**Kick-off: competition robot for this season's FRC game, Stronghold**

Our school team needs a complete driving robot that crosses the game's obstacles, opens its gates and handles its ball. We build it for ourselves in the school's machine shop: one robot this year. Nothing gets tooling of its own, and students do most of the assembly with hand tools.

The rules fix these limits:
- Frame perimeter: 3,048 mm at most.
- Reach: nothing more than 381 mm beyond the frame, in any position.
- Mass: 54.4 kg at most, without battery and bumpers. The bumpers are a separate job.
- Supply: one 12 V lead-acid battery, 181 x 77 x 167 mm and 5.8 kg, behind a 120 A main breaker, with no motor on more than 40 A.
- Air, if we use any: stored at 8.3 bar and used at 4.1 bar at most.

On the field it must:
- drive at 2 m/s or more on carpet
- cross steps and ridges 120 mm high that span its whole path
- pass under a bar 406 mm above the floor, which has a hanging flap
- get under a gate that rests near the floor and lift 2.3 kg at the gate's edge
- press down hinged planks
- pick up a 254 mm, 0.3 kg foam ball from the floor, even 80 mm off centre
- keep the ball with all motors off
- push the ball out again with at least 50 N.

A match lasts two and a half minutes, and other robots will ram us. Between matches we have five minutes to change the battery. Worn drive parts must come off without stripping the robot.

## Design

The 120 mm ridge spans the whole path, so it decides how the robot drives. A wheel whose centre is lower than the edge only pushes against it, so I would need wheels of well over 240 mm, say 300 mm. Two of those a side leave the ridge to pass under the belly, which must then clear 120 mm and lifts everything towards the 406 mm bar. A third pair doesn't fit: three 300 mm wheels take 900 mm and the frame will be about 750 mm long. I choose treads.

**A tread that meets the step first**

Each tread runs round a drive pulley and a rear pulley, both 77 mm above the floor, and a nose pulley 198 mm up. The front run rises at 51 degrees, and its sloping part reaches from about 29 to 159 mm. At 120 mm high it is still ahead of the side plates, so the step meets rubber.

A pulley on a stub axle from one plate would be lighter. With 400 N in each strand the rear axle carries nearly 800 N. On a stub, 31 mm out, that makes 25 N m, or 124 MPa in a 12.68 mm axle before any landing shock. Between two plates 62 mm apart, each bearing sits about 7.4 mm from a plate: 400 N x 7.4 mm over 190 mm³, counting the tapped hole, is 16 MPa. I accept the mass of the outer plates and cut them into a lattice.

Each side gets two CIM motors and two 14:50 gear stages, 12.76:1. At 5,310 rpm free, the 142.6 mm pulley gives 3.1 m/s. At 40 A a motor gives about 0.7 N m, so a side has about 17 N m after losses, and 17 / 0.0713 is 238 N of pull. Both sides push about 480 N, close to the robot's own weight. Stalled, 56 N m would pull 785 N, and the drive pulley has only 51 degrees of wrap, eight teeth. At that pull the 400 N preload leaves the slack strand almost loose, so the controllers must limit current. The 12.7 mm hexagon shaft sees about 150 MPa in shear at stall. That suits 7075-T6, which yields at about 290 MPa in shear.

**Dividing the width**

The frame is 724 x 750 mm. The treads leave 576 mm between the inner plates. The ball takes the middle, between walls 280 mm apart, 13 mm clear each side, or 5 mm where the scoop's cheeks run inside them. That leaves two 142 mm bays: battery in one, compressor and air tank in the other. Most of the electronics lie on a deck ahead of the hopper.

I consider a welded tube frame. It needs a jig used once, and welding pulls bearing seats out of line. Instead I bolt 6 mm 6061-T6 plates together with tapped corner angles. Laser cutting gives any outline without tooling, and only the bearing and locating seats are bored. Folded sheets are 5052-H32, which takes a 4 mm inside radius at 3 mm thick. Slotted rails tie the top together and take shelves anywhere along them. Axles, posts and most spacers are turned from bar. Gear and belt guards are printed, since they carry no load.

**Two arms, because the jobs conflict**

One arm for gate and ball would save a gearmotor. But a 50 mm roller that must ride 241 mm up to grip a ball can't also slip under a gate. So thin toes go on the front arm and the roller goes on a rear arm.

A gate load of 2.3 kg acts 394 mm from the front pivot, which is 8.9 N m with the arm level. The arm's own weight adds about 3 N m. The 188:1 gearmotor works at 15 N m, so 12 is acceptable. At its 44 N m stall, the 4 mm key presses the hub at about 210 MPa: 8 kN over 1.9 x 20 mm. That is three quarters of 6061's yield, so the hub is 7075-T6. An outboard bearing supports the end of each arm motor's shaft.

The pivot lies 28 mm behind the frame's front face and the toe's furthest point swings at 407 mm, so it reaches 379 mm at most. Only geometry, not software, keeps the rule.

The arms have no mechanical brakes; gearing and shorted motors hold them. That isn't enough for hands in the pit, so a removable 6 mm steel pin locks each arm to the frame when it stands 90 degrees up. In front it passes through the far bar and its pivot bracket, at the rear through the far inner plate and bar. It sits 22 mm from the pivot, so an arm's own 3 N m loads it with about 140 N. The pins go in with the breaker open and come out before it closes, since a stalled motor would load them with 2 kN. During a match both stay in the pit box.

**Taking, keeping and returning the ball**

The intake squeezes the ball by 13 mm on the floor. Left- and right-hand mecanum wheels beside its plain roller walk an off-centre ball to the opening. They drive it over the ramp's folded lip to a crest 71 mm up, and it rolls forward down a 2 degree slope. A swinging scoop carries the back wall. Down, the wall leaves about 220 mm over the ramp, so a 254 mm ball can't leave even with everything off.

An arm gearmotor could swing the scoop. At 168 degrees a second, 60 degrees takes 0.36 s, which is slow for a kick. A 25 mm cylinder at 4.1 bar gives 491 mm² x 0.41 MPa, or 201 N. Its worst lever is 78 mm and the pusher rod swings at 125 mm, so the ball gets about 125 N, less the scoop's own weight. Flow controls will be set for about 0.17 s out. The price is a compressor, tank, valves and hoses. Bronze bosses in the walls hold the ball roller's bearings inside and the scoop's cheeks outside.

**Wires and air**

Eight motors need eight controllers, in a row behind the front plate. Only the intake motor's two wires cross an arm joint, and they run along its pivot axis so that they twist rather than bend. The hoses to the cylinder have slack for its small swing. A bent steel tube on the far side lifts the bar's flap over the air fittings.

The main plug's leads stand only 8 mm outboard of the front arm's swing. They are live ahead of the breaker and a bent bar could short them, so a printed shield, 3 mm thick, stands between them on the plug shelf.

**Assembly and service**

The hopper closes round the scoop and ball roller first. Each inner plate is built up on the bench with its gearbox, rear pulley and road rollers. Rail and deck join the plates, then motors, battery and air go in. Treads and outer plates follow, and the two ends with their arms come last. Most of this is screws, nuts and blind rivets, which need only hand tools; bearings, clinch nuts and scoop bosses are pressed in.

To change a tread, nine screws free the outer plate. With its inner end screw and the two nuts on its tensioning stud loosened, the rear axle then slides 22 mm forward, so the belt's guide rib passes over the pulley rims. The nuts jack it back, and its end screws clamp it.

**Check against the brief**

- Perimeter: met, 2,948 mm over the plates and about 3,000 mm at most over the screw heads and the treads, which stand out 6 to 11 mm at the rear.
- Reach: met by 2 mm, at 379 mm. A bent toe could break the rule, so I will measure it at inspection.
- Mass: met on estimate. I expect 50 kg with the battery, so about 44 kg by the rule. To be weighed.
- Bar: met at 399 mm with the scoop down and the arms lowered. Only 7 mm remain, so a pitching robot can touch. The flap also drags over the main plug, which has no guard; if it catches there in a test, the near side needs a tube too.
- Speed: met, 3.1 m/s free and about 2.5 m/s at four fifths of motor speed.
- 120 mm obstacles: the shape allows it; climbing is to be tested. The tread has no support for 224 mm between its road rollers. A sharp crest under half the weight could push it in about 34 mm (245 x 224 / (4 x 400)). Nearer a roller the belt would then rub on the bogie's cheeks, so these must be cut higher or a middle road roller added.
- Gate: the lift is met, 12 N m needed of 15. Getting under it is to be tested: the toes go down to a few millimetres above the floor, but their hooked tips then stand about 30 mm high. For a gate that hangs lower, the toes need flatter tips.
- Planks: 15 / 0.394 gives 38 N at the toes; to be tested.
- Ball pick-up 80 mm off centre: to be tested. The 260 mm wide set of wheels reaches it.
- Ball kept without power: met at rest; to be tested in hard knocks, since foam gives.
- Push of 50 N: met as the stroke starts, with over 100 N expected; to be tested at speed, where the flow controls hold back some of the force.
- Battery size, 12 V, breakers and air pressures: met. Four drive motors at 40 A draw 160 A through a 120 A breaker, so hard pushing must stay short; how short is to be worked out from the breaker's trip curve.
- Battery for a whole match: not shown. 120 A for 150 s takes 5 Ah of its 18 Ah, but it gives less at such a current, so its discharge curve must be checked.
- Battery change in five minutes: to be tested. The strap has two lock nuts, which are slower than a buckle and wear with use. Any that turns by hand must be replaced.
- Drive parts off without stripping the robot: met for treads and pulleys, and for motors and gears, since three screws free each motor plate and it comes out downwards.
- Ramming: to be tested with bumpers on.

Two other needs are missed, and either could hurt someone. The model that follows has neither change, and both hold up its release. The front arm has no hard stop, and its full swing of 175 degrees already brings it down over the deck where a hand reaches for the breaker. It needs a fixed stop soon after upright, before it gets there and with the gate already lifted, to be worked out for the 44 N m stall and the arm's momentum. The treads are open, so nobody works near them with the breaker closed. But whoever closes it stands beside them, so removable covers must keep fingers from the pulleys, at the cost of some mass. How low they can hang is to be worked out: the pulleys reach 50 mm below the side plates, where a ridge that pushes the tread in could strike a cover.

design.py (build123d, millimetres) builds the pieces and their assembly, and ends with product, the parts list, where each made piece names the folder of its shop programs. Its other words: bodies: what moves as one, the first standing still; joins: how the copies of a body hold; joints: a tree, each at 0 in the pose drawn; loops: pins that close a linkage; couples: gears, screws, belts and cables; rolls: how it runs on the floor; cables: drawn only; order: each copy with the way it comes from, and how far; show: about six seconds of the product at work; along: threaded on before the wire is fixed; yearly: how many are made in a year; spec: the ratings, loads, sizes and flows of such a product; drives: what moves each axis; tools: tool points with their payload. Part 1 of 4:

FILE: design.py
"""Z is up, the front is -y, the near side is -x. Side-view places are (y, z), front-view places (x, z), plan places (x, y)."""
import math
from collections import defaultdict
from contextlib import contextmanager

from build123d import *


# ---------------------------------------------------------------- stock and holes
PLATE, BRACKET, SHEET, THIN = 6, 4, 3, 2
BEND_R = {THIN: 2, SHEET: 4, BRACKET: 5}
CLEAR = {4: 4.5, 5: 5.5, 6: 6.6, 8: 9}
PITCH = {4: 0.7, 5: 0.8, 6: 1, 8: 1.25}
TAP_DEPTH, TAP_ROOM = 16, 3  # blind threads in rod ends, and the drilled room under them
RIVET_HOLE = 4.9  # 4.8 mm blind rivet
LEAD_IN, EDGE = 0.3, 0.5  # chamfers on bearing seats and on turned ends
HEX, HEX_BORE, HEX_MOUTH = 12.7, 12.75, 15.3  # 1/2 in hexagon shaft, and the countersink that leads it in
SMALL_HEX, SMALL_HEX_BORE = 9.525, 9.575  # 3/8 in hexagon shaft
# Flanged ball bearings: outside, width, flange diameter, flange thickness and inner ring's outside
FR8 = (28.575, 7.94, 31.12, 1.57, 19.4)
FR6 = (22.225, 7.14, 24.61, 1.57, 14.4)
F6800 = (19, 5, 21, 1, 13.2)
FR8_SEAT, FR6_SEAT, F6800_SEAT = FR8[0] - 0.02, FR6[0] - 0.015, F6800[0] - 0.01  # bored N7; flanges and shoulders hold the rings
FLANGE = FR8[3]
SUNK = FR8[1] - FLANGE  # how deep an FR8 sits in its seat
SPIGOT, SPIGOT_SEAT, SPIGOT_HOLE, SPIGOT_L = 9.96, 10, 10.2, 4  # ends of posts and axles; bored H7 where they line up two bearings, else cut
WASHER_T, THICK_WASHER_T = 1.6, 3
CLINCH_HOLE = 5.4  # M4 self-clinching nut
CASE_PLAY = 0.2  # printed cases, round their posts and between their plates

# ---------------------------------------------------------------- frame
HALF_W, HALF_L, TOP = 362, 375, 312
TRACK_GAP = 62
OUTER = HALF_W - PLATE  # inboard face of the outer plate
INNER = OUTER - TRACK_GAP - PLATE  # inboard face of the inner plate
TRACK_X = OUTER - TRACK_GAP / 2
END = HALF_L - PLATE  # inside face of the front and the rear plate
SILL, CHIN, TAIL = 56, 187, 130  # lower edges of the side, front and rear plates
SLOPE = 36  # the side plates' lower front edge, degrees from the floor
SLOPE_FOOT = -END + (CHIN - SILL) / math.tan(math.radians(SLOPE))
SIDE_FOOT = [(-END, CHIN), (SLOPE_FOOT, SILL, 30), (315, SILL, 20), (END, 114, 4)]
ANGLE_LEG, ANGLE_Z, ANGLE_LONG, ANGLE_HOLE = 30, 248, 58, 18  # corner angle
ANGLE_SCREWS = (260, 293)
SPARE_Z = 228
ANGLE_YS = [(s * (END - ANGLE_HOLE), z) for s in (-1, 1) for z in ANGLE_SCREWS]
ANGLE_XS = [(s * (x - ANGLE_HOLE), z) for s in (-1, 1) for x in (OUTER, INNER) for z in ANGLE_SCREWS]
RAIL, RAIL_BOLT = 25, 20  # slotted profile; its T-nuts from the ends
LONG_RAIL_Y, SHORT_RAIL_YS = -62, (163, 273)
RAIL_TOP, RAIL_Z = TOP, TOP - RAIL / 2
SHELF_TOP = RAIL_TOP + SHEET
WALL_X = 140  # inside face of the hopper walls
BAY = INNER - WALL_X - PLATE
BAY_X = INNER - BAY / 2
RAIL_BOLT_XS = (WALL_X + PLATE + RAIL_BOLT, INNER - RAIL_BOLT)
WALL_POST = (345, 170)

# ---------------------------------------------------------------- side lattice
SLOT_PITCH, SLOT_Y, SLOT_Z, SLOT = 37, 216, 274, (27, 19)
SLOT_STATIONS = [-3, -2, *range(12), 13]
BAND_HOLE, BAND_HOLE_ZS, BAND_HOLE_STATIONS = 4, (262, 288), range(-3, 15)
UPRIGHT_SLOTS = [(-231, 270), (253, 270)]
WINDOW_R = 4.5
SIDE_WINDOWS = [
    [(-293, 265), (-293, 284), (-341, 284), (-341, 265)],
    [(-26, 256), (-86, 256), (-56, 203), (-26, 224)],
    [(-100, 256), (-137, 256), (-171, 187), (-61, 187)],
    [(-148, 256), (-219, 256), (-219, 187), (-182, 187)],
    [(-243, 238), (-249, 256), (-287, 256), (-287, 215), (-279, 212)],
    [(-229, 229), (-243, 227), (-279, 203), (-277, 187), (-229, 187)],
    [(-296, 256), (-338, 256), (-351, 234), (-316, 212), (-296, 220)],
    [(-316, 201), (-353, 224), (-353, 187), (-314, 187)],
    [(-71, 175), (-172, 175), (-172, 134), (-100, 134), (-71, 150)],
    [(-184, 175), (-327, 175), (-271, 134), (-184, 134)],
    [(-25, 108), (-66, 142), (-153, 88), (-153, 68), (-25, 68)],
    [(-114, 124), (-172, 124), (-172, 103), (-156, 98)],
    [(-184, 124), (-258, 124), (-204, 85), (-200, 95), (-184, 103)],
    [(57, 240), (46, 256), (12, 256), (6, 240), (30, 212)],
    [(82, 256), (148, 256), (180, 187), (106, 187), (106, 202), (82, 226)],
    [(159, 256), (241, 256), (241, 232), (187, 196)],
    [(194, 187), (248, 224), (292, 187)],
    [(265, 256), (305, 256), (305, 190), (265, 224)],
    [(331, 256), (341, 252), (357, 250), (357, 232), (331, 211)],
    [(357, 220), (357, 187), (316, 187)],
    [(182, 175), (86, 175), (73, 163), (102, 134), (140, 134)],
    [(187, 167), (154, 134), (220, 134)],
    [(193, 175), (292, 175), (292, 134), (234, 134)],
    [(304, 175), (357, 175), (357, 134), (304, 134)],
    [(130, 124), (102, 124), (82, 104), (82, 76)],
    [(144, 124), (236, 124), (281, 82), (281, 68), (88, 68)],
    [(250, 124), (292, 124), (292, 86)],
    [(304, 124), (360, 124), (320, 80), (304, 94)],
]
INNER_TRUSSES = [(-272, -80, 192, 250, 3), (-45, 150, 152, 280, 3), (176, 282, 152, 280, 1), (-85, 18, 82, 120, 1)]
INNER_SLOT = [(-275, 262), (-125, 262), (-125, 290), (-275, 290)]
RIB = 10

# ---------------------------------------------------------------- front lattice
GRID_PITCH, GRID_HOLE_ZS = 39.3, (259, 284)
GRID_XS = [(k - 2.5) * GRID_PITCH for k in range(6)]
GRID_ROWS = [(296, 13, range(6)), (272, 18, range(6)), (247, 16, (0, 1, 4, 5))]  # z, height, columns
GRID_OVAL = 31
FRONT_SLOT_X, FRONT_SLOT_Z, FRONT_SLOT = 217, 269, (74, 13)
FRONT_MIDDLE = [(-22, 194), (22, 194), (22, 221), (0, 250), (-22, 221)]
FRONT_PAIRED = [
    [(9, 255), (36, 255), (36, 233), (24, 233)],
    [(33, 194), (113, 194), (113, 229), (33, 226)],
    [(123, 281), (159, 267), (120, 229), (120, 252), (124, 259)],
    [(122, 302), (166, 302), (166, 274), (122, 291)],
    [(143, 239), (172, 267), (202, 261), (202, 239)],
    [(121, 200), (123, 222), (135, 231), (156, 229), (154, 221)],
    [(131, 194), (166, 220), (202, 194)],
    [(172, 229), (208, 229), (214, 203), (206, 202)],
]
FRONT_NEAR_END = [
    [(-303, 262), (-303, 302), (-280, 302), (-278, 282), (-272, 276), (-277, 262)],
    [(-264, 263), (-264, 286), (-252, 286), (-239, 268), (-239, 263)],
    [(-324, 230), (-321, 246), (-301, 252), (-288, 240), (-288, 230)],
    [(-304, 212), (-299, 224), (-272, 223), (-272, 201)],
    [(-338, 194), (-338, 222), (-300, 203), (-300, 194)],
    [(-265, 194), (-265, 217), (-240, 205), (-240, 194)],
    [(-262, 227), (-236, 248), (-222, 222), (-222, 202)],
]
FRONT_FAR_END = [
    [(231, 235), (231, 255), (252, 260), (263, 242), (263, 230)],
    [(221, 194), (221, 222), (236, 228), (264, 221), (264, 194)],
    [(272, 194), (272, 221), (300, 221), (300, 194)],
    [(307, 194), (307, 221), (336, 221), (336, 194)],
    [(272, 228), (272, 245), (291, 255), (309, 250), (306, 228)],
    [(313, 228), (316, 249), (336, 251), (336, 228)],
    [(247, 266), (247, 286), (263, 286), (263, 266)],
    [(284, 262), (284, 281), (315, 281), (315, 262)],
]
FRONT_EYES = [((-182, 284), 18), ((182, 284), 18), ((-256, 249), 13)]
FRONT_SPARE = [(-323, 287), (-309, 257), (-341, SPARE_Z), (-197, 271), (-171, 274), (171, 274), (281, 256), (322, 287)]
NOTCH_W, NOTCH_Z = 10, 303  # the bars clear these until well after the toes stand on the floor
ARCH_Z, ARCH_R = 198, 168  # the rear plate's arch over the ball's way in: its centre and outside

# ---------------------------------------------------------------- treads
AXLE_Z = 77
DRIVE, REAR, NOSE = (-178, AXLE_Z), (304, AXLE_Z), (-295.5, 198)
BOGIE, TRACK_POST = (42, 78), (318, 238)
BOGIE_LOCK = (80, -12)  # a post on each side of the middle one ties the bogie to the inner plate
BOGIE_LOCKS = [(BOGIE[0] + s * BOGIE_LOCK[0], BOGIE[1] + BOGIE_LOCK[1]) for s in (-1, 1)]
TENSION, SLACKEN = 5, 22  # the rear axle's travel in its slots: to set the tread, and forward until its guide rib passes over the pulleys
# A yoke pushes both ends of the rear axle back; nuts on its M6 stud bear on a block on the inner plate
YOKE_H, YOKE_LEG, YOKE_PLAY, YOKE_TIP, YOKE_REACH, YOKE_BAR, YOKE_R = 20, 2.8, 0.2, 4, 74, 11, 4.5
JACK, JACK_SIZE, JACK_SCREWS, JACK_L, JACK_IN = (166, AXLE_Z), (40, 20, 40), 22, 100, 10
TREAD_PITCH, TREAD_PLD, TREAD_W, TREAD_TEETH = 8, 0.686, 50, 209  # HTD 8M belt
BIG_TEETH, NOSE_TEETH, PULLEY_W = 56, 44, 52
TREAD_TOOTH, TREAD_GAP = (3.38, 2.58, 0.76), (3.6, 2.7, 0.8, 7)  # ISO 13050 H8M tooth and gap: depth, radius, radius at the land, flank angle
GUIDE_W, GUIDE_DEEP = 12, 7  # groove for the belt's guide rib
PULLEY_RIM, PULLEY_HUB, SPOKE, SPOKES, POCKET_R = 10, 40, 10, 3, 11
TOOTH_H, RIB_H, CLEAT_H, CLEAT_RISE = TREAD_TOOTH[0], 6.5, 2, 14
AXLE_D, AXLE_BODY, AXLE_FLOAT = 12.68, 15, 0.1  # 0.02 under the FR8's bore; end float at each spacer
SPACER_L = (TRACK_GAP - PULLEY_W) / 2 - FLANGE
POST_D, POST_L = 12.7, 36
ROAD_D, ROAD_W, BOGIE_HALF = 40, 26, 112
BOGIE_SPACER_L = (TRACK_GAP - POST_L) / 2 - BRACKET


def pitch_r(teeth, pitch=TREAD_PITCH):
    return teeth * pitch / (2 * math.pi)


def rim_r(teeth):
    return pitch_r(teeth) - TREAD_PLD


def polar(at, r, degrees):
    return at[0] + r * math.cos(math.radians(degrees)), at[1] + r * math.sin(math.radians(degrees))


TREAD_T = AXLE_Z - rim_r(BIG_TEETH)
ROAD_Z = TREAD_T + TOOTH_H + ROAD_D / 2 - 0.1  # the rollers press into the tips of the rubber teeth
ROADS = [(BOGIE[0] + s * BOGIE_HALF, ROAD_Z) for s in (-1, 1)]

# ---------------------------------------------------------------- drive gearbox
MODULE, PINION_TEETH, GEAR_TEETH, GEAR_FACE, GEAR_HUB = 1.27, 14, 50, 9.5, 12.7  # 20 diametral pitch
CENTRES = MODULE * (PINION_TEETH + GEAR_TEETH) / 2 + 0.08
CLUSTER_ANGLE, CIM_ANGLE = 75, 37
CLUSTER = polar(DRIVE, CENTRES, CLUSTER_ANGLE)
CIMS = [polar(CLUSTER, CENTRES, a) for a in (180 - CIM_ANGLE, CIM_ANGLE)]
GEARBOX_POSTS = [(-240, 140), (-108, 75), (-95, 140)]
GEAR_ROOM, PINION_ROOM, CASE_WALL, SENSOR_LEAD_Z = 35.5, 14, 3, 105
GEAR_FLOAT = 0.2
CIM_FACE = INNER - POST_L - PLATE
CIM_D, CIM_L, CIM_PILOT, CIM_SCREWS, CIM_THREAD = 63.5, 110, 19.05, 50.8, 4.826  # CIM face, two #10-32
PINION_AT, PINION_SPACER_L = PLATE + FLANGE, 5  # from the motor's face
DRIVE_SHAFT_IN = INNER + PLATE - SUNK - GEAR_HUB
DRIVE_SHAFT_L = OUTER + SUNK - DRIVE_SHAFT_IN
CLUSTER_HEX_L, CLUSTER_END_D = POST_L - 2 * FLANGE - GEAR_FLOAT, 9.5  # 0.025 under the FR6's bore
GEAR_SPACER_L = CLUSTER_HEX_L - 2 * GEAR_HUB
TOOTH_SENSOR = polar(DRIVE, 41, 0)

# ---------------------------------------------------------------- arms
PIVOT_Z, PIVOT_IN = 336, 22
SHIM, SHIM_W = 1, 26  # under the rear gearmotor's mount, picked from 0.5 to 1.5 so that its shaft lines up with the inner plate's bearing
FRONT_PIVOT, REAR_PIVOT = (-END + PIVOT_IN, PIVOT_Z), (END - PIVOT_IN - SHIM, PIVOT_Z)
FRONT_BAR_X, REAR_BAR_X = 234, 266  # inside faces of the bars
ROOT_R = 29
PG_D, PG_PILOT, PG_CIRCLE, PG_SHAFT, PG_SHAFT_L, PG_KEY = 45, 26, 35, 10, 62, 4  # PG gearmotor face, four M4
PG_GEAR_L, PG_MOTOR_L, PG_ENCODER_L = 67, 65, 18
FRONT_PG_X, REAR_PG_X = -204, -238  # the gearboxes' faces
HUB_CIRCLE, HUB_SCREWS, HUB_BOSS, HUB_BOSS_L, HUB_SPIGOT, HUB_SPIGOT_L, KEYWAY_TO = 47.6, 6, 26, 9, 18.95, 8, 6.8
HUB_SET_Z = PLATE + HUB_BOSS_L / 2
MOUNT_Z, MOUNT_HIGH, MOUNT_FLANGE, MOUNT_SCREW, MOUNT_SCREW_ZS = 246, 58, 40, 27, (272, 292)
STEADY_X, STEADY_POSTS = -256, [(-1, -42), (23, -42)]  # outboard bearing plate; its posts from the pivot
STEADY_POST_L = FRONT_PG_X - BRACKET - STEADY_X
FAR_BRACKET_X = FRONT_BAR_X - 2
PIN_D, PIN_BODY = 10, 13  # k5 seat of a 6800 bearing
FRONT_PIN_L = FRONT_BAR_X + PLATE - FAR_BRACKET_X - F6800[1] + F6800[3]
REAR_PIN_L = INNER - REAR_BAR_X - F6800[1] + F6800[3]
TIE_D, FRONT_TIE, REAR_TIE = 10, (-482, 314), (490, 351)
REAR_BRACE = (420, 338)  # a second tie rod turns the far bar with the near one
# Bars and toes stay within the game's 381 mm beyond the frame at every angle of the arm
TOE_SCREWS = [(-593, 81), (-614, 57)]
FRONT_BAR = [(-347, 356), (-497, 335, 12), (-633, 49, 12), (-612, 39, 12), (-460, 228, 14), (-466, 297, 6), (-347, 317.5)]
FRONT_BAR_SPARE = [(-451, 324), (-514, 260), (-500, 204), (-549, 171)]
TOE = [(-575, 86, 12), (-597, 102, 12), (-619, 72, 10), (-627, 63, 2), (-630, 74, 4), (-647, 72, 8), (-642, 53, 14), (-606, 38, 14)]
TOE_TIP = (-639, 72)
NAME_FOLD, NAME_SLOPE, NAME_BEND, NAME_FACE, NAME_TOP, NAME_TAB = (-549, 216), 64, 57, 90, 66, 38
NAME_SCREW, NAME_PIN = (10, 27), (76, 21)  # on the side tabs: down the face, behind it
REAR_BAR = [(REAR_PIVOT[0], 364), (546, 360, 6), (546, 242, 23), (498, 242, 23), (498, 319, 6), (REAR_PIVOT[0], 319)]
HOME_Z, HOME_SIZE, HOME_GAP = 300, (9, 28, 18), 1.5  # each home switch looks at a steel screw that stands out of its arm
HOME_FRONT = (FRONT_BAR_X + PLATE + 4 + HOME_GAP + HOME_SIZE[0] / 2, HOME_Z)
FLAG_L, FLAG_FLATS = 8, 7  # a steel spacer nut on the rear arm's screw gives its switch a full face
HOME_REAR = (-REAR_BAR_X + FLAG_L + HOME_GAP + HOME_SIZE[0] / 2, HOME_Z)
# In the pit a removable 6 mm pin locks each arm when it stands PARK degrees up; its holes lie PARK_R from the pivots, in the frame at these angles
PARK, PARK_R, FRONT_PARK, REAR_PARK = 90, 22, 0, 120

# ---------------------------------------------------------------- rollers and scoop
# The intake squeezes a 254 mm ball by 13 mm on the floor and by 30 mm against the ramp's lip, and drives it up to the crest
ROLLER, INTAKE = (0, 292), (522, 266)
ROLLER_D, SEGMENT_L, SEGMENTS, BAND_W, BAND_ROOT = 50, 52, 5, 6, 46
ROLLER_L = SEGMENTS * SEGMENT_L
WHEEL_W, WHEELS_A_SIDE = 25, 4  # mecanum wheels walk a ball along the rear plate to the opening
INTAKE_ROLLER_L = ROLLER_L - 2 * WHEELS_A_SIDE * WHEEL_W
BELT_PITCH, BELT_PLD, BELT_TEETH, BELT_W, BELT_PULLEY_TEETH, BELT_PULLEY_W = 5, 0.572, 45, 9, 18, 14  # HTD 5M
BELT_TOOTH, BELT_GAP = (2.06, 1.49, 0.43), (2.2, 1.62, 0.45, 6)  # as TREAD_TOOTH and TREAD_GAP
BELT_CENTRES = (BELT_TEETH - BELT_PULLEY_TEETH) * BELT_PITCH / 2
ROLLER_MOTOR, INTAKE_MOTOR = (ROLLER[0], ROLLER[1] - BELT_CENTRES), (INTAKE[0], INTAKE[1] + BELT_CENTRES)
RM_D, RM_L, RM_PILOT, RM_SCREWS, RM_SHOULDER = 38, 97, 20, 29, 11  # roller gearmotor face, two M4
RM_POST_L, RM_POST_APART, RM_TAKE_UP, CASE_BOSS = 26, 64, 1, (29, 18)  # the motor's plate slides in slots to set the belt
PULLEY_OUT = FLANGE + SPACER_L + BELT_PULLEY_W  # from the bearing's plate to the shaft's end
END_FLOAT = 0.5  # of a roller on its shaft, and of the shaft in its bearings
ROLLER_SHAFT_L = 2 * (WALL_X + PLATE) + FLANGE + PULLEY_OUT + END_FLOAT
INTAKE_SHAFT_L = 2 * (REAR_BAR_X + PLATE) + FLANGE + PULLEY_OUT + END_FLOAT
ROLLER_SPACER_L = WALL_X + PLATE - SUNK - (ROLLER_L + END_FLOAT) / 2
INTAKE_SPACER_L = REAR_BAR_X + PLATE - SUNK - (ROLLER_L + END_FLOAT) / 2
PULLEY_ROOM, COVER_ROOM, COVER_DEEP, COVER_SCREWS = 17, 19, 25.5, 14  # guards of the roller belts
CHEEK_X, BACK = 132, (267, 328)  # the middle of the back wall's outside
BOSS_SEAT, BOSS_PRESS, BOSS_PLAY, BOSS_COLLAR = 36, 0.04, 0.1, 44
BOSS_BORE = FR8[0] - 0.01  # closes to a bearing seat as the boss is pressed in
CHEEK_FLOAT = 0.6
BOSS_COLLAR_L, BOSS_JOURNAL_L = WALL_X - CHEEK_X - SHEET - CHEEK_FLOAT, 4.6
PANEL_L, PANEL_FLANGE, PANEL_RIVET, PANEL_RIVETS_APART = 82, 30, 20, 56
CRANK, PUSHER, SCOOP_ROD_D = polar(ROLLER, 100, -131), polar(ROLLER, 125, -127), 9.95  # raised, the pusher rod stops the ball just ahead of the back wall
CHEEK = [(-25, 317, 24), (18, 317, 20), (44, 305, 15), (267, 370, 3), (267, 284, 10), (-86, 172, 14), (-86, 222, 14)]
CHEEK_WINDOW = [(36, 266), (160, 266), (-30, 205), (-30, 226)]
WALL = [(-49.5, SILL, 10), (-49.5, 317, 4), (45, 317, 10), (100, 366, 3), (252, 366, 3), (252, 314, 4), (290, 314, 3), (290, 280, 6), (365, 280, 4), (365, SILL, 6)]
WALL_TRUSSES = [(52, 325, 152, 272, 3), (160, 325, 104, 142, 3)]
# The ramp falls from its folded lip to the front, where it turns up like a ski; none of it hangs under the sills
RAMP_FOOT, RAMP_ANGLE, RAMP_L, RAMP_FLANGE, RAMP_RIVET, RAMP_RIVETS = (365, 68), 2, 340, 30, 20, (20, 120, 220, 320)
RAMP_LIP, SKI_L, SKI_ANGLE = 15, 30, 30
BORE, STROKE, CYLINDER_L, CYLINDER_D, EYE_W, ROD_OUT, ROD_END_L, BALL_W = 25, 100, 176, 30, 16, 28, 43, 14  # ISO 6432 cylinder
CYLINDER_PORTS = (23, CYLINDER_L - 8.5)
THROTTLE_OUT, THROTTLE_Z = 22, 11  # a meter-out flow control in each port sets the scoop's speed; its hose leaves toward the far side
ROD_PITCH, ROD_NUT, ROD_END_THREAD = 1.25, 5, 20
CLOSED_L = CYLINDER_L + ROD_OUT + ROD_NUT + ROD_END_L
ANCHOR_Z = 228
ANCHOR = (CRANK[0] - math.sqrt(CLOSED_L**2 - (ANCHOR_Z - CRANK[1]) ** 2), ANCHOR_Z)
SHOULDER_L, CLEVIS_T, CLEVIS_GAP, CLEVIS_OVER, CLEVIS_SLOT, CLEVIS_SCREWS = 25, 19, 16.4, 11, 28, 22
CLEVIS_W, CLEVIS_R = 2 * SHOULDER_L - CLEVIS_GAP, 4.5

# ---------------------------------------------------------------- decks and shelves
DECK_TOP, DECK_FRONT, DECK_REAR, LIP, LIP_RIVET = 189, -366, -90, 26, 16
DECK_RIVET_YS = (-265, -115)
TRAY_TOP, TRAY_Y, TRAY_L, TRAY_RIVET_YS = 148, 55, 200, (-25, 130)
SKID_START, SKID_L, SKID_RIVETS = 14, 66, (20, 46)  # down the slope from the chin
BATTERY, BATTERY_SIZE = (-247.5, 54.5), (77, 181, 167)  # 18 Ah block
NEST_SCREWS = [(-201, 0), (-201, 110)]
GRIP_L, GRIP_H, GRIP_OUT, GRIP_Z = 90, 70, 30, 298
STRAP_W, GUSSET_W, GUSSET_T = 20, 20, 4
NEAR_SHELF = [(-286, -49.5), (-160, -49.5), (-160, -76), (-228, -110, 12), (-228, -305), (-294, -305), (-294, -280), (-286, -272)]  # its front end rests on the inner plate
FAR_SHELF_FRONT, SHELF_REAR = -165, SHORT_RAIL_YS[1] + RAIL / 2
GROMMET_HOLE, LEAD_GROMMET_HOLE = 20, 12
# Bought units: their plan places, and their screws from their middles
TALON_Y, TALON_XS, TALON_SIZE = -303, (-150, -115, -80, -45, 45, 80, 115, 150), (30, 70, 24)
OUTPUT_X, GROMMET_Y = 7, -248  # a controller's motor leads from its middle, and where they go down
DECK_GROMMETS, SHELF_GROMMET = [(x + OUTPUT_X, GROMMET_Y) for x in TALON_XS if abs(x) > 100], (225, 105)
UNIT_EAR = 4.5  # what a deck unit's screws clamp
UNIT_SCREWS = {
    "Power panel": [(x, y) for x in (-88.5, 88.5) for y in (-52.5, 52.5)], "Robot controller": [(x, y) for x in (-64, 64) for y in (-57, 57)],
    "Main breaker": [(-17, 29), (17, -29)], "Voltage regulator": [(-22, 0), (22, 0)], "Pneumatics module": [(-28, 0), (28, 0)], "Solenoid valve": [(0, -20.5), (0, 48.5)],
    "Motor controller": [(0, -25.4), (0, 25.4)], "Compressor": [(x, y) for x in (-20, 20) for y in (-35, 35)],
    "Radio": [(0, -30), (0, 30)], "Air regulator": [(-12, 0), (12, 0)]}
DECK_UNITS = [("Power panel", (-130, -159)), ("Main breaker", (-195, -265)), ("Robot controller", (130, -163)), ("Voltage regulator", (245, -332)),
              ("Pneumatics module", (245, -245)), ("Solenoid valve", (250, -150)), *[("Motor controller", (x, TALON_Y)) for x in TALON_XS]]
COMPRESSOR, RADIO, REGULATOR = (178, 112), (248, 0), (215, 185)
OUTLET, TEE_L, TEE_BRANCH = (0, 69, 108), 24, 14  # the compressor's port, and the tee in it that carries a relief valve
STUD_Y, STUD_D, STUD_FOOT = 25, 6.4, 20  # the main breaker's terminals
LAMP, LAMP_HOLE = (245, -135), 22.5  # 22 mm panel lamp
TANK, TANK_D, TANK_L, TANK_CLIP_YS = (248, 187, 215), 67, 290, (163, 296)
G18, G18_PITCH, G18_CORE = 9.73, 0.907, 8.8  # Rp1/8 ports for R1/8 fittings, which seal in the thread
MANIFOLD, MANIFOLD_SIZE, GALLERY_X, MANIFOLD_SCREW_X = (188, 26), (30, 140, 25), -7, 7
MANIFOLD_PORTS, MANIFOLD_SCREW_YS, PORT_HOLE = (-52, -26, -2, 24, 52), (-40, 40), 17
PLUG, PLUG_YAW, LEAD_D, LEAD_APART, LEAD_RUN, LEAD_R = (-280, -230, 351), 18, 8, 16, 6, 25  # SB50 plug on 6 AWG leads, outboard of the front bar's swing
PLUG_SIZE, PLUG_LAP = (37, 48, 16), 15  # the battery's half is plugged in
SHIELD, SHIELD_SIZE, SHIELD_BOSS = (-245, -269), (3, 64, 47), (-4, 26)  # between the plug's leads and the front bar; its bosses from its middle
TIE_YS = (-144, -169)
CAMERA_Y, CAMERA_Z, RING_D, RING_BORE, RING_L, RING_SCREW_R, BOARD_T = -300, 326, 52, 34, 20, 21.5, 1.6
CAMERA_POST_D = 14
CAMERA_POSTS = [(s * GRID_PITCH, GRID_HOLE_ZS[1]) for s in (-1, 1)]
RELAY_AT = (-2.5 * GRID_PITCH, GRID_HOLE_ZS[1])
GUARD_D, GUARD_WALL, GUARD_R, GUARD_BOLT = 18, 1.2, 60, 20
GUARD_PLUG_D, GUARD_PLUG_L, GUARD_PLUG_HEAD = GUARD_D - 2 * GUARD_WALL - 0.2, 30, 2  # the bolts clamp through these
GUARD = [(336, 271), (288, 393), (-160, 358), (-280, 328), (-328, 271)]


# ================================================================ shapes that several pieces use
UP = (Align.CENTER, Align.CENTER, Align.MIN)
DOWN = (Align.CENTER, Align.CENTER, Align.MAX)
CUT = Mode.SUBTRACT


def rounded(points, r=0):
    """A face through corners (u, v) or (u, v, radius); r is the radius of those that name none."""
    corners, turns = [Vector(p[0], p[1]) for p in points], []
    for k, at in enumerate(corners):
        a, b = corners[k - 1] - at, corners[(k + 1) % len(corners)] - at
        half = math.radians(a.get_angle(b)) / 2
        reach = min((points[k][2] if len(points[k]) > 2 else r) / math.tan(half), 0.48 * a.length, 0.48 * b.length)
        a, b = a.normalized(), b.normalized()
        turns.append((at + a * reach, at + (a + b).normalized() * reach * (1 - math.sin(half)) / math.cos(half), at + b * reach))
    edges = []
    for before, (start, middle, end) in zip(turns[-1:] + turns, turns):
        edges.append(Edge.make_line(before[2], start))
        if (end - start).length > 1e-6:
            edges.append(Edge.make_three_point_arc(start, middle, end))
    return Face(Wire(edges))


def truss(u0, u1, v0, v1, ribs):
    """Triangular windows between zigzag ribs that fill a rectangle."""
    step = (u1 - u0) / ribs
    shift = RIB / 2 * math.hypot(step, v1 - v0) / (v1 - v0)
    rise = shift * (v1 - v0) / step
    windows = []
    for k in range(ribs + 1):
        u, (base, tip, way) = u0 + k * step, ((v0, v1, 1), (v1, v0, -1))[k % 2]
        windows.append(rounded([(u - step + shift if k else u, base), (u + step - shift if k < ribs else u, base), (u, tip - way * rise)], 6))
    return windows


def holes(d, points):
    with Locations(*points):
        Circle(d / 2, mode=CUT)


def hexagon(flats, mode=Mode.ADD):
    RegularPolygon(flats / 2, 6, major_radius=False, mode=mode)


def lead_in(builder, *diameters):
    """Chamfers both mouths of the seats of these diameters."""
    circles = builder.edges().filter_by(GeomType.CIRCLE)
    chamfer([e for e in circles if e.is_closed and any(abs(2 * e.radius - d) < 1e-3 for d in diameters)], LEAD_IN)


def blend(builder, centre, r, radius):
    """Rounds the corners where straight edges run into the circle of radius r."""
    on = [v for v in builder.vertices() if abs(math.dist((v.X, v.Y), centre) - r) < 1e-3]
    fillet([v for v in on if any(v in e.vertices() for e in builder.edges().filter_by(GeomType.LINE))], radius)


def flange(start, end, height, t, angle=90):
    """A flange folded up from the sheet's edge start to end, with the sheet on the left; height from the outside corner."""
    r, along = BEND_R[t], Vector(*end) - Vector(*start)
    flat = height - (r + t) * math.tan(math.radians(angle / 2))
    at = lambda radius, turn, on=0: polar(polar((0, r + t), radius, turn - 90), on, angle)
    with BuildSketch(Plane((*start, 0), x_dir=(along.Y, -along.X, 0), z_dir=-along)) as section:
        with BuildLine():
            ThreePointArc(at(r + t, 0), at(r + t, angle / 2), at(r + t, angle))
            Polyline(at(r + t, angle), at(r + t, angle, flat), at(r, angle, flat), at(r, angle))
            ThreePointArc(at(r, angle), at(r, angle / 2), at(r, 0))
            Line(at(r, 0), at(r + t, 0))
        make_face()
    return Solid.extrude(section.sketch.face(), along)


def channel(width, y0, y1, height, t, rivets):
    """The two side flanges of a sheet that is width wide over them, with rivet holes at (y, height)."""
    x = width / 2 - BEND_R[t] - t
    with BuildPart() as sides:
        add([flange((x, y0), (x, y1), height, t), flange((-x, y1), (-x, y0), height, t)])
        with BuildSketch(Plane.YZ):
            with Locations(*rivets):
                Circle(RIVET_HOLE / 2)
        extrude(amount=width, both=True, mode=CUT)
    return sides.part


def flat_width(width, t):
    return width - 2 * (BEND_R[t] + t)


def revolved(profile):
    """A round piece from its half section (r, z)."""
    with BuildPart() as piece:
        with BuildSketch(Plane.XZ):
            Polygon(*profile, align=None)
        revolve(axis=Axis.Z)
    return piece.part


def tapped_end(thread, z, way):
    """A blind tapped hole with its drilled room, from z along way."""
    core, deep = (thread - PITCH[thread]) / 2, TAP_DEPTH + TAP_ROOM
    return revolved([(r, z + way * d) for r, d in [(0, 0), (thread / 2, 0), (thread / 2, TAP_DEPTH), (core, TAP_DEPTH), (core, deep), (0, deep + 0.6 * core)]])


def rod(d, length, thread, seat=None):
    """A rod tapped at both ends, or right through if it is short; seat: diameter and length of a bearing seat at each end."""
    r, step = (seat[0] / 2, [(seat[0] / 2, seat[1]), (d / 2, seat[1])]) if seat else (d / 2, [])
    half = [(0, 0), (r - EDGE, 0), (r, EDGE), *step]
    with BuildPart() as piece:
        add(revolved(half + [(x, length - z) for x, z in reversed(half)]))
        if length <= POST_L:
            Cylinder(thread / 2, length, align=UP, mode=CUT)
        else:
            add([tapped_end(thread, 0, 1), tapped_end(thread, length, -1)], mode=CUT)
    return piece.part


def post(d, length, spigots=(SPIGOT_L, SPIGOT_L)):
    """A rod between z = 0 and length, with a spigot beyond each shoulder; both ends are tapped M6."""
    r, low, high = SPIGOT / 2, -spigots[0], length + spigots[1]
    with BuildPart() as piece:
        add(revolved([(0, low), (r - EDGE, low), (r, low + EDGE), (r, 0), (d / 2, 0), (d / 2, length), (r, length), (r, high - EDGE), (r - EDGE, high), (0, high)]))
        add([tapped_end(6, low, 1), tapped_end(6, high, -1)], mode=CUT)
    return piece.part


def hex_mouths(length):
    """Countersinks for both ends of a hexagon bore."""
    deep = (HEX_MOUTH - HEX) / 2
    return [revolved([(0, z), (HEX_MOUTH / 2, z), (HEX / 2, z + way * deep), (0, z + way * deep)]) for z, way in ((0, 1), (length, -1))]


def half_gap(r, gap):
    """The +y side of a tooth gap that opens toward +x in a rim of radius r: the root's centre, both ends of the flank, the tip's centre and its end on the rim."""
    deep, root_r, tip_r, flank = gap
    root = (r - deep + root_r, 0)
    along, beside_it = root[0] * math.cos(math.radians(flank)), root_r + tip_r - root[0] * math.sin(math.radians(flank))
    tip = polar(polar(root, root_r + tip_r, 90 + flank), math.sqrt((r - tip_r) ** 2 - beside_it**2) - along, flank)
    return root, polar(root, root_r, 90 + flank), polar(tip, tip_r, flank - 90), tip, toward((0, 0), tip, r)


def toothed_rim(r, teeth, gap):
    """A timing pulley's outline, with a gap on +x."""
    _, foot, top, _, rim = half_gap(r, gap)
    low_foot, low_top, low_rim = flipped([foot, top, rim])
    with BuildLine() as pitch:
        RadiusArc(low_rim, low_top, -gap[2])
        Line(low_top, low_foot)
        ThreePointArc(low_foot, (r - gap[0], 0), foot)
        Line(foot, top)
        RadiusArc(top, rim, -gap[2])
        RadiusArc(rim, Vector(low_rim).rotate(Axis.Z, 360 / teeth), -r)
    return Face(Wire([edge.rotate(Axis.Z, k * 360 / teeth) for k in range(teeth) for edge in pitch.edges()]))


def sleeve(d, bore, length):
    with BuildPart() as piece:
        Cylinder(d / 2, length, align=UP)
        chamfer(piece.edges().filter_by(GeomType.CIRCLE), LEAD_IN)
        Cylinder(bore / 2, length, align=UP, mode=CUT)
    return piece.part


def hex_shaft(length):
    corner = HEX / math.sqrt(3)
    with BuildPart() as shaft:
        with BuildSketch():
            hexagon(HEX)
        extrude(amount=length)
        land = HEX / 2 - LEAD_IN  # the chamfer runs out inside the flats
        add(revolved([(0, 0), (land, 0), (corner + 1, corner + 1 - land), (corner + 1, length - corner - 1 + land), (land, length), (0, length)]), mode=Mode.INTERSECT)
        add([tapped_end(6, 0, 1), tapped_end(6, length, -1)], mode=CUT)
    return shaft.part


def pair(at, half):
    return [(at[0] + s * half[0], at[1] + s * half[1]) for s in (-1, 1)]


def toward(a, b, distance):
    return tuple(u + (v - u) * distance / math.dist(a, b) for u, v in zip(a, b))


def seen_from(origin, points):
    return [(p[0] - origin[0], p[1] - origin[1], *p[2:]) for p in points]


def flipped(points):
    """Plan places on a sheet that is fitted with its flanges down."""
    return [(x, -y) for x, y in points]


class Loop:
    """A belt's pitch line or a case's inside, counter-clockwise round wheels (centre, pitch radius), from where it leaves the first."""

    def __init__(self, wheels):
        self.wheels, self.runs = wheels, []
        for (a, ra), (b, rb) in zip(wheels, wheels[1:] + wheels[:1]):
            heading = math.degrees(math.atan2(b[1] - a[1], b[0] - a[0]) + math.asin((ra - rb) / math.dist(a, b)))
            self.runs.append((heading, math.sqrt(math.dist(a, b) ** 2 - (ra - rb) ** 2)))
        self.wraps = [(after[0] - run[0]) % 360 for run, after in zip(self.runs, self.runs[1:] + self.runs[:1])]
        self.arcs = [math.radians(wrap) * wheel[1] for wrap, wheel in zip(self.wraps, wheels[1:] + wheels[:1])]
        self.length = sum(run for _, run in self.runs) + sum(self.arcs)

    def at(self, s, out=0):
        """The point s along the loop and out outside the pitch line, and the heading there."""
        s %= self.length
        for k, (heading, run) in enumerate(self.runs):
            (a, ra), (b, rb) = self.wheels[k], self.wheels[(k + 1) % len(self.wheels)]
            if s <= run:
                return polar(polar(a, ra + out, heading - 90), s, heading), heading
            if s <= run + self.arcs[k] + 1e-9:
                heading += math.degrees((s - run) / rb)
                return polar(b, rb + out, heading - 90), heading
            s -= run + self.arcs[k]

    def face(self, out):
        edges, s = [], 0
        for (_, run), arc in zip(self.runs, self.arcs):
            a, b, middle, c = (self.at(s + step, out)[0] for step in (0, run, run + arc / 2, run + arc))
            edges += [Edge.make_line(a, b), Edge.make_three_point_arc(b, middle, c)]
            s += run + arc
        return Face(Wire(edges))

    def toothed(self, teeth, land, tooth):
        """The inside of a belt with a round tooth half a pitch from s = 0; tooth: its height, its radius and the radius at its root."""
        high, r, root = tooth
        flank = [(r + root, 0), polar((r + root, root), root, 225), (r, root)]
        shape, edges = [*[(-u, h) for u, h in flank], (0, high), *reversed(flank)], []
        at = lambda k, u, h: self.at((k + 0.5) * self.length / teeth + u, land - h)[0]
        for k in range(teeth):
            points = [at(k, *p) for p in shape]
            edges += [*[Edge.make_three_point_arc(*points[n:n + 3]) for n in (0, 2, 4)], Edge.make_line(points[-1], at(k + 1, *shape[0]))]
        return Face(Wire(edges))

    def turn(self, wheel, teeth):
        """The angle at which a belt tooth lies in the middle of that wheel's wrap."""
        k, pitch = (wheel - 1) % len(self.wheels), self.length / teeth
        middle = sum(run for _, run in self.runs[:k + 1]) + sum(self.arcs[:k]) + self.arcs[k] / 2
        return self.at((middle // pitch + 0.5) * pitch)[1] - 90


def unit_screws(name, at):
    return [(at[0] + x, at[1] + y) for x, y in UNIT_SCREWS[name]]


# Places that two pieces share
SKID_TOP = polar((-END, CHIN), SKID_START, -SLOPE)
SKID_RIVET_AT = [polar(polar(SKID_TOP, s, -SLOPE), LIP_RIVET, 90 - SLOPE) for s in SKID_RIVETS]
RAMP_RIVET_AT = [polar(polar(RAMP_FOOT, s, 180 + RAMP_ANGLE), RAMP_RIVET, 90 + RAMP_ANGLE) for s in RAMP_RIVETS]
DECK_RIVET_AT = [(y, DECK_TOP - LIP_RIVET) for y in DECK_RIVET_YS]
TRAY_RIVET_AT = [(y, TRAY_TOP - LIP_RIVET) for y in TRAY_RIVET_YS]
SHORT_RAIL_AT = [(y, RAIL_Z) for y in SHORT_RAIL_YS]
GUARD_BOLT_AT = [toward(GUARD[0], GUARD[1], GUARD_BOLT), toward(GUARD[-1], GUARD[-2], GUARD_BOLT)]
TANK_CLIP_AT = [(y, TANK[2]) for y in TANK_CLIP_YS]
RM_POST_AT = pair(ROLLER_MOTOR, (RM_POST_APART / 2, 0))
CASE_SCREW_AT = pair((ROLLER_MOTOR[0], ROLLER_MOTOR[1] + CASE_BOSS[1]), (CASE_BOSS[0], 0))
JACK_SCREW_AT = pair(JACK, (JACK_SCREWS / 2, 0))
PANEL_RIVET_AT = pair((BACK[0] - PANEL_RIVET, BACK[1]), (0, PANEL_RIVETS_APART / 2))
COVER_SCREW_AT = pair(toward(INTAKE, INTAKE_MOTOR, BELT_CENTRES / 2), (0, COVER_SCREWS / 2))
DECK_SCREW_AT = [p for name, at in DECK_UNITS for p in unit_screws(name, at)]
POST_ROOM = POST_D / 2 + CASE_PLAY
GEAR_CASE = Loop([(GEARBOX_POSTS[0], POST_ROOM), (DRIVE, GEAR_ROOM), *[(at, POST_ROOM) for at in GEARBOX_POSTS[1:]], *[(at, PINION_ROOM) for at in reversed(CIMS)]])
BELT_CASE = Loop([(ROLLER, PULLEY_ROOM), (RM_POST_AT[0], POST_ROOM), (ROLLER_MOTOR, PULLEY_ROOM), (RM_POST_AT[1], POST_ROOM)])
BELT_COVER = Loop([(INTAKE, COVER_ROOM), (INTAKE_MOTOR, COVER_ROOM)])
NAME_SCREW_AT, NAME_PIN_AT = [polar(polar(NAME_FOLD, down, 180 + NAME_SLOPE), behind, NAME_SLOPE - 90) for down, behind in (NAME_SCREW, NAME_PIN)]
HUB_SCREW_AT = [polar((0, 0), HUB_CIRCLE / 2, k * 360 / HUB_SCREWS) for k in range(HUB_SCREWS)]
PG_SCREW_AT = [polar((0, 0), PG_CIRCLE / 2, 45 + 90 * k) for k in range(4)]
MOUNT_SCREW_AT = {name: [(x, z) for z in MOUNT_SCREW_ZS] for name, x in (("near", FRONT_PG_X - MOUNT_SCREW), ("far", FAR_BRACKET_X - MOUNT_SCREW), ("rear", REAR_PG_X - BRACKET + MOUNT_SCREW))}
PLUG_PLACE = Location(PLUG, (0, 0, PLUG_YAW))
MATE_PLACE = PLUG_PLACE * Location((0, PLUG_SIZE[1] - PLUG_LAP, 0), (180, 0, 0))
LEAD_PLACES = [PLUG_PLACE * Pos(s * LEAD_APART / 2, -PLUG_SIZE[1] / 2, 0) for s in (-1, 1)]
LEAD_AT = [tuple((place * Pos(0, -LEAD_RUN - LEAD_R, 0)).position)[:2] for place in LEAD_PLACES]
SHIELD_SCREW_AT = pair((SHIELD[0] + SHIELD_BOSS[0], SHIELD[1]), (0, SHIELD_BOSS[1]))
PORT_AT = [(MANIFOLD[0] + GALLERY_X, MANIFOLD[1] + y) for y in MANIFOLD_PORTS]
MANIFOLD_SCREW_AT = [(MANIFOLD[0] + MANIFOLD_SCREW_X, MANIFOLD[1] + y) for y in MANIFOLD_SCREW_YS]


# ================================================================ frame
def make_outer_plate():
    """Lattice side plate; x is the robot's y, y its height."""
    with BuildPart() as plate:
        with BuildSketch():
            add(rounded([*SIDE_FOOT, (END, TOP), (-END, TOP)]))
            add([rounded(window, WINDOW_R) for window in SIDE_WINDOWS], mode=CUT)
            with Locations(*[(SLOT_Y - k * SLOT_PITCH, SLOT_Z) for k in SLOT_STATIONS]):
                SlotOverall(*SLOT, mode=CUT)
            with Locations(*UPRIGHT_SLOTS):
                SlotOverall(68, 9, rotation=90, mode=CUT)
            holes(BAND_HOLE, [(SLOT_Y - (k - 0.5) * SLOT_PITCH, z) for k in BAND_HOLE_STATIONS[1:] for z in BAND_HOLE_ZS])
            holes(CLEAR[5], ANGLE_YS)
            holes(SPIGOT_SEAT, [NOSE, TRACK_POST])
            holes(SPIGOT_HOLE, [BOGIE])
            with Locations(REAR):
                SlotCenterToCenter(2 * TENSION, SPIGOT_HOLE, mode=CUT)
            holes(FR8_SEAT, [DRIVE])  # FR8 bearing seat
        extrude(amount=PLATE)
        lead_in(plate, FR8_SEAT, SPIGOT_SEAT)
    return plate.part


def make_inner_plate():
    """Inner track plate, with the ear that carries the rear arm; it is also the gearbox's outboard wall."""
    ear = [(END, 366, 6), (305, 366, 6), (305, TOP, 6)]
    with BuildPart() as plate:
        with BuildSketch():
            add([rounded([*SIDE_FOOT, *ear, (-END, TOP)]), GEAR_CASE.face(CASE_WALL)])
            add([rounded(INNER_SLOT, 8), *[w for band in INNER_TRUSSES for w in truss(*band)]], mode=CUT)
            holes(CLEAR[4], [TOOTH_SENSOR])
            holes(RIVET_HOLE, DECK_RIVET_AT + TRAY_RIVET_AT + SKID_RIVET_AT)
            holes(CLEAR[5], ANGLE_YS + GUARD_BOLT_AT + TANK_CLIP_AT)
            holes(CLEAR[6], [WALL_POST, (LONG_RAIL_Y, RAIL_Z), *SHORT_RAIL_AT, *JACK_SCREW_AT, polar(REAR_PIVOT, PARK_R, REAR_PARK)])
            holes(SPIGOT_SEAT, [NOSE, TRACK_POST, *GEARBOX_POSTS])
            holes(SPIGOT_HOLE, [BOGIE, *BOGIE_LOCKS])
            with Locations((REAR[0] + (TENSION - SLACKEN) / 2, REAR[1])):
                SlotCenterToCenter(TENSION + SLACKEN, SPIGOT_HOLE, mode=CUT)
            holes(FR8_SEAT, [DRIVE])  # FR8 bearing seat
            holes(FR6_SEAT, [CLUSTER])  # FR6 bearing seat
            holes(F6800_SEAT, [REAR_PIVOT])  # F6800 bearing seat
        extrude(amount=PLATE)
        lead_in(plate, FR8_SEAT, FR6_SEAT, F6800_SEAT, SPIGOT_SEAT)
    return plate.part


def make_front_plate():
    """Perforated front plate; its notches let the toes down to the floor, which then takes a push on them."""
    paired = [[(s * x, z) for x, z in window] for window in FRONT_PAIRED for s in (-1, 1)]
    with BuildPart() as plate:
        with BuildSketch():
            add(rounded([(-HALF_W, CHIN), (HALF_W, CHIN), (HALF_W, TOP), (-HALF_W, TOP)], 2))
            with Locations(*pair((0, TOP), (FRONT_BAR_X + PLATE / 2, 0))):
                RectangleRounded(NOTCH_W, 2 * (TOP - NOTCH_Z), 1, mode=CUT)
            for z, high, columns in GRID_ROWS:
                with Locations(*[(GRID_XS[k], z) for k in columns]):
                    SlotOverall(GRID_OVAL, high, mode=CUT)
            add([rounded(window, WINDOW_R) for window in [FRONT_MIDDLE, *paired, *FRONT_NEAR_END, *FRONT_FAR_END]], mode=CUT)
            with Locations(*pair((0, FRONT_SLOT_Z), (FRONT_SLOT_X, 0))):
                SlotOverall(*FRONT_SLOT, rotation=90, mode=CUT)
            for at, d in FRONT_EYES:
                holes(d, [at])
            grid = [(k * GRID_PITCH, z) for k in range(-3, 4) for z in GRID_HOLE_ZS]
            holes(CLEAR[4], grid + FRONT_SPARE + [HOME_FRONT])
            holes(CLEAR[5], ANGLE_XS + MOUNT_SCREW_AT["near"] + MOUNT_SCREW_AT["far"])
        extrude(amount=PLATE)
    return plate.part


def make_rear_plate():
    # The opening that the ball comes in by, under the arch's crown
    half = [(WALL_X, ARCH_Z, 0), (WALL_X, TAIL, 6), (HALF_W, TAIL, 2), (HALF_W, TOP, 2)]
    with BuildPart() as plate:
        with BuildSketch() as outline:
            with Locations((0, ARCH_Z)):
                Circle(ARCH_R)
                Rectangle(2 * HALF_W, 2 * ARCH_R, align=(Align.CENTER, Align.MAX), mode=CUT)
            add(rounded(half + [(-x, z, r) for x, z, r in reversed(half)]))
            blend(outline, (0, ARCH_Z), ARCH_R, 10)
            holes(2 * WALL_X, [(0, ARCH_Z)])
            windows = truss(WALL_X + 16, HALF_W - 16, TAIL + 14, ANGLE_Z - 6, 3)
            add(windows + [w.mirror(Plane.YZ) for w in windows], mode=CUT)
            holes(CLEAR[4], [HOME_REAR])
            holes(CLEAR[5], ANGLE_XS + MOUNT_SCREW_AT["rear"])
        extrude(amount=PLATE)
    return plate.part


def make_corner_angle():
    with BuildPart() as angle:
        with BuildSketch():
            Polygon((0, 0), (ANGLE_LEG, 0), (ANGLE_LEG, PLATE), (PLATE, PLATE), (PLATE, ANGLE_LEG), (0, ANGLE_LEG), align=None)
        extrude(amount=ANGLE_LONG)
        with BuildSketch(Plane.XZ, Plane.YZ):
            with Locations(*[(ANGLE_HOLE, z - ANGLE_Z) for z in ANGLE_SCREWS]):
                Circle(5 / 2)  # M5
        extrude(amount=PLATE, both=True, mode=CUT)
    return angle.part


def rail_outline():
    """25 mm slotted profile, as corner points."""
    h = RAIL / 2
    side = [(h, -h), (h, -3.2), (h - 2, -3.2), (h - 2, -7), (h - 4, -7), (4.5, -3), (4.5, 3), (h - 4, 7), (h - 2, 7), (h - 2, 3.2), (h, 3.2)]
    return [p for a, b in ((1, 0), (0, 1), (-1, 0), (0, -1)) for p in [(a * u - b * v, b * u + a * v) for u, v in side]]


def rail(length):
    with BuildPart() as profile:
        with BuildSketch():
            Polygon(*rail_outline(), align=None)
            holes(6 - PITCH[6], [(0, 0)])
        extrude(amount=length)
        Cylinder(3, TAP_DEPTH, align=UP, mode=CUT)  # M6
        with Locations((0, 0, length)):
            Cylinder(3, TAP_DEPTH, align=DOWN, mode=CUT)
    return profile.part


def make_long_rail():
    return rail(2 * INNER)


def make_short_rail():
    return rail(BAY)


def make_hopper_wall():
    with BuildPart() as wall:
        with BuildSketch():
            add(rounded(WALL))
            add([w for band in WALL_TRUSSES for w in truss(*band)], mode=CUT)
            holes(RIVET_HOLE, TRAY_RIVET_AT + RAMP_RIVET_AT)
            holes(CLEAR[6], [*SHORT_RAIL_AT, WALL_POST, *RM_POST_AT])
            holes(10, [ROLLER_MOTOR])  # passes a key to the motor pulley's screw, but no finger
            holes(BOSS_SEAT, [ROLLER])
        extrude(amount=PLATE)
        lead_in(wall, BOSS_SEAT)
    return wall.part


def make_wall_post():
    return rod(POST_D, BAY, 6)


def make_deck():
    """Electronics deck, drawn with its flanges up; y runs to the robot's front."""
    half, rear = flat_width(2 * INNER, SHEET) / 2, -DECK_REAR + BEND_R[SHEET] + SHEET
    with BuildPart() as deck:
        with BuildSketch():
            add(rounded([(-half, rear), (half, rear), (half, -DECK_FRONT, 4), (-half, -DECK_FRONT, 4)]))
            holes(CLINCH_HOLE, flipped(DECK_SCREW_AT))
            holes(CLEAR[5], flipped(pair((0, ANCHOR[0]), (CLEVIS_SCREWS / 2, 0))))
            holes(GROMMET_HOLE, flipped(DECK_GROMMETS))
        extrude(amount=SHEET)
        add(channel(2 * INNER, rear + 5, -DECK_RIVET_YS[0] + 14, LIP, SHEET, [(-y, LIP_RIVET) for y in DECK_RIVET_YS]))
        add(flange((-half + 15, rear), (half - 15, rear), LIP, SHEET))
    return deck.part

def make_bay_tray():
    """Carries the battery on the near side and the compressor on the far side; drawn with its flanges up."""
    near = seen_from((-BAY_X, TRAY_Y), NEST_SCREWS)
    far = seen_from((BAY_X, TRAY_Y), unit_screws("Compressor", COMPRESSOR))
    with BuildPart() as tray:
        with BuildSketch():
            Rectangle(flat_width(BAY, THIN), TRAY_L)
            holes(CLEAR[4], flipped(near + far))
        extrude(amount=THIN)
        add(channel(BAY, -TRAY_L / 2, TRAY_L / 2, LIP, THIN, [(TRAY_Y - y, LIP_RIVET) for y in TRAY_RIVET_YS]))
    return tray.part


def pan(width, length, height, t, rivets):
    with BuildPart() as sheet:
        Box(flat_width(width, t), length, t, align=(Align.CENTER, Align.MIN, Align.MIN))
        add(channel(width, 0, length, height, t, rivets))
    return sheet.part


def make_skid_pan():
    """Its lower edge is folded up to take knocks."""
    half, length = flat_width(2 * INNER, SHEET) / 2, SKID_L - BEND_R[SHEET] - SHEET
    with BuildPart() as skid:
        Box(2 * half, length, SHEET, align=(Align.CENTER, Align.MIN, Align.MIN))
        add(channel(2 * INNER, SKID_RIVETS[0] - 10, SKID_RIVETS[1] + 10, LIP, SHEET, [(s, LIP_RIVET) for s in SKID_RIVETS]))
        add(flange((half - 15, length), (15 - half, length), LIP, SHEET))
    return skid.part


def make_ball_ramp():
    """y runs from the lip, which is folded down, to the ski."""
    half = flat_width(2 * WALL_X, SHEET) / 2
    with BuildPart() as ramp:
        Box(2 * half, RAMP_L, SHEET, align=(Align.CENTER, Align.MIN, Align.MIN))
        add(channel(2 * WALL_X, 8, RAMP_L - 8, RAMP_FLANGE, SHEET, [(s, RAMP_RIVET) for s in RAMP_RIVETS]))
        add(flange((5 - half, 0), (half - 5, 0), RAMP_LIP, SHEET).mirror(Plane.XY.offset(SHEET / 2)))
        add(flange((half - 5, RAMP_L), (5 - half, RAMP_L), SKI_L, SHEET, SKI_ANGLE))
    return ramp.part


def make_battery_grip():
    # Bonded to the battery's inboard side: fingers hook under it, and it stands on the inner plate if the battery is turned round
    with BuildPart() as grip:
        with BuildSketch():
            add(rounded([(-GRIP_L / 2, 0), (-GRIP_L / 2, -GRIP_H, 5), (GRIP_L / 2, -GRIP_H, 5), (GRIP_L / 2, 0)]))
        extrude(amount=SHEET)
        add(flange((GRIP_L / 2, 0), (-GRIP_L / 2, 0), GRIP_OUT, SHEET))
    return grip.part


def make_battery_nest():
    # Holds the battery's foot on three sides, the inner plate closes the fourth
    w, l = BATTERY_SIZE[0] / 2 + 0.5, BATTERY_SIZE[1] / 2 + 0.5
    half = [(-w + 4, l, 2), (-w + 4, l + 8, 2), (w + 15, l + 8, 4)]
    with BuildPart() as nest:
        with BuildSketch():
            add(rounded([(w, l, 1), *half, *[(x, -y, r) for x, y, r in reversed(half)], (w, -l, 1)]))
            holes(4, seen_from(BATTERY, NEST_SCREWS))  # M4
        extrude(amount=PLATE)
    return nest.part


def make_battery_strap():
    apart = SHORT_RAIL_YS[0] - LONG_RAIL_Y
    with BuildPart() as strap:
        with BuildSketch():
            RectangleRounded(STRAP_W, apart + RAIL, 3)
            holes(CLEAR[5], pair((0, 0), (0, apart / 2)))
        extrude(amount=SHEET)
    return strap.part


def make_plug_shelf():
    with BuildPart() as shelf:
        with BuildSketch():
            add(rounded(NEAR_SHELF, 3))
            holes(CLEAR[5], [(-x, LONG_RAIL_Y) for x in RAIL_BOLT_XS])
            holes(LEAD_GROMMET_HOLE, LEAD_AT)
            holes(CLEAR[4], SHIELD_SCREW_AT)
        extrude(amount=SHEET)
    return shelf.part


def make_lead_shield():
    """Keeps a bent front bar off the main plug's live leads."""
    with BuildPart() as shield:
        Box(*SHIELD_SIZE, align=UP)
        with Locations(*seen_from(SHIELD, SHIELD_SCREW_AT)):
            Cylinder(5, 17, align=UP)
            Cylinder(3.4 / 2, 14, align=UP, mode=CUT)  # pilot of a 4.2 tapping screw
    return shield.part


def make_rear_shelf():
    with BuildPart() as shelf:
        with BuildSketch():
            RectangleRounded(BAY - 2, SHORT_RAIL_YS[1] - SHORT_RAIL_YS[0] + RAIL, 3)
            with GridLocations(BAY - 2 * RAIL_BOLT, SHORT_RAIL_YS[1] - SHORT_RAIL_YS[0], 2, 2):
                Circle(CLEAR[5] / 2, mode=CUT)
        extrude(amount=SHEET)
    return shelf.part


AIR_SHELF_BOLTS = [(x, y) for x in RAIL_BOLT_XS for y in (LONG_RAIL_Y, SHORT_RAIL_YS[1])]


def make_air_shelf():
    x0, x1 = INNER - BAY + 1, INNER - 1
    with BuildPart() as shelf:
        with BuildSketch():
            add(rounded([(x0, SHELF_REAR), (x0, LONG_RAIL_Y - RAIL / 2), (LAMP[0] - 35, FAR_SHELF_FRONT), (x1, FAR_SHELF_FRONT), (x1, SHELF_REAR)], 3))
            holes(CLEAR[4], MANIFOLD_SCREW_AT + unit_screws("Radio", RADIO) + unit_screws("Air regulator", REGULATOR))
            holes(CLEAR[5], AIR_SHELF_BOLTS)
            holes(PORT_HOLE, PORT_AT)
            holes(GROMMET_HOLE, [SHELF_GROMMET])
            holes(LAMP_HOLE, [LAMP])
        extrude(amount=SHEET)
    return shelf.part


def make_guard_tube():
    """Lifts the low bar's flap over the air system; x is the robot's y, y its height."""
    with BuildPart() as tube:
        with BuildLine() as path:
            FilletPolyline(*GUARD, radius=GUARD_R)
        with BuildSketch(Plane((*GUARD[0], 0), z_dir=Vector(*GUARD[1]) - Vector(*GUARD[0]))):
            Circle(GUARD_D / 2)
            Circle(GUARD_D / 2 - GUARD_WALL, mode=CUT)
        sweep(path=path.wire())
        with Locations(*GUARD_BOLT_AT):
            Cylinder(CLEAR[5] / 2, 2 * GUARD_D, mode=CUT)
    return tube.part


def make_guard_plug():
    r, head = GUARD_PLUG_D / 2, GUARD_D / 2
    with BuildPart() as plug:
        add(revolved([(0, -GUARD_PLUG_L), (r - EDGE, -GUARD_PLUG_L), (r, EDGE - GUARD_PLUG_L), (r, 0), (head, 0), (head, GUARD_PLUG_HEAD - EDGE), (head - EDGE, GUARD_PLUG_HEAD), (0, GUARD_PLUG_HEAD)]))
        with Locations(Location((0, 0, -GUARD_BOLT), (0, 90, 0))):
            Cylinder(CLEAR[5] / 2, GUARD_D, mode=CUT)
    return plug.part


# ================================================================ treads
def pulley_window(teeth):
    """One of the windows between a pulley's spokes, about the x axis."""
    with BuildSketch() as window:
        Circle(rim_r(teeth) - PULLEY_RIM)
        Circle(PULLEY_HUB / 2, mode=CUT)
        tip = (SPOKE / 2 / math.sin(math.pi / SPOKES), 0)
        Polygon(tip, polar(tip, 200, -180 / SPOKES), polar(tip, 200, 180 / SPOKES), align=None, mode=Mode.INTERSECT)
        fillet(window.vertices().filter_by(lambda v: abs(v.Y) > 1), POCKET_R)
    return window.sketch


def tread_pulley(teeth, hex_bore):
    r = rim_r(teeth)
    with BuildPart() as pulley:
        with BuildSketch():
            add(toothed_rim(r, teeth, TREAD_GAP))
            with PolarLocations(0, SPOKES):
                add(pulley_window(teeth), mode=CUT)
            hexagon(HEX_BORE, CUT) if hex_bore else holes(FR8_SEAT, [(0, 0)])
        extrude(amount=PULLEY_W)
        with BuildSketch(Plane.XY.offset(PULLEY_W / 2)):
            Circle(r + 1)
            Circle(r - GUIDE_DEEP, mode=CUT)
        extrude(amount=GUIDE_W / 2, both=True, mode=CUT)
        if hex_bore:
            add(hex_mouths(PULLEY_W), mode=CUT)
        else:
            lead_in(pulley, FR8_SEAT)
    return pulley.part
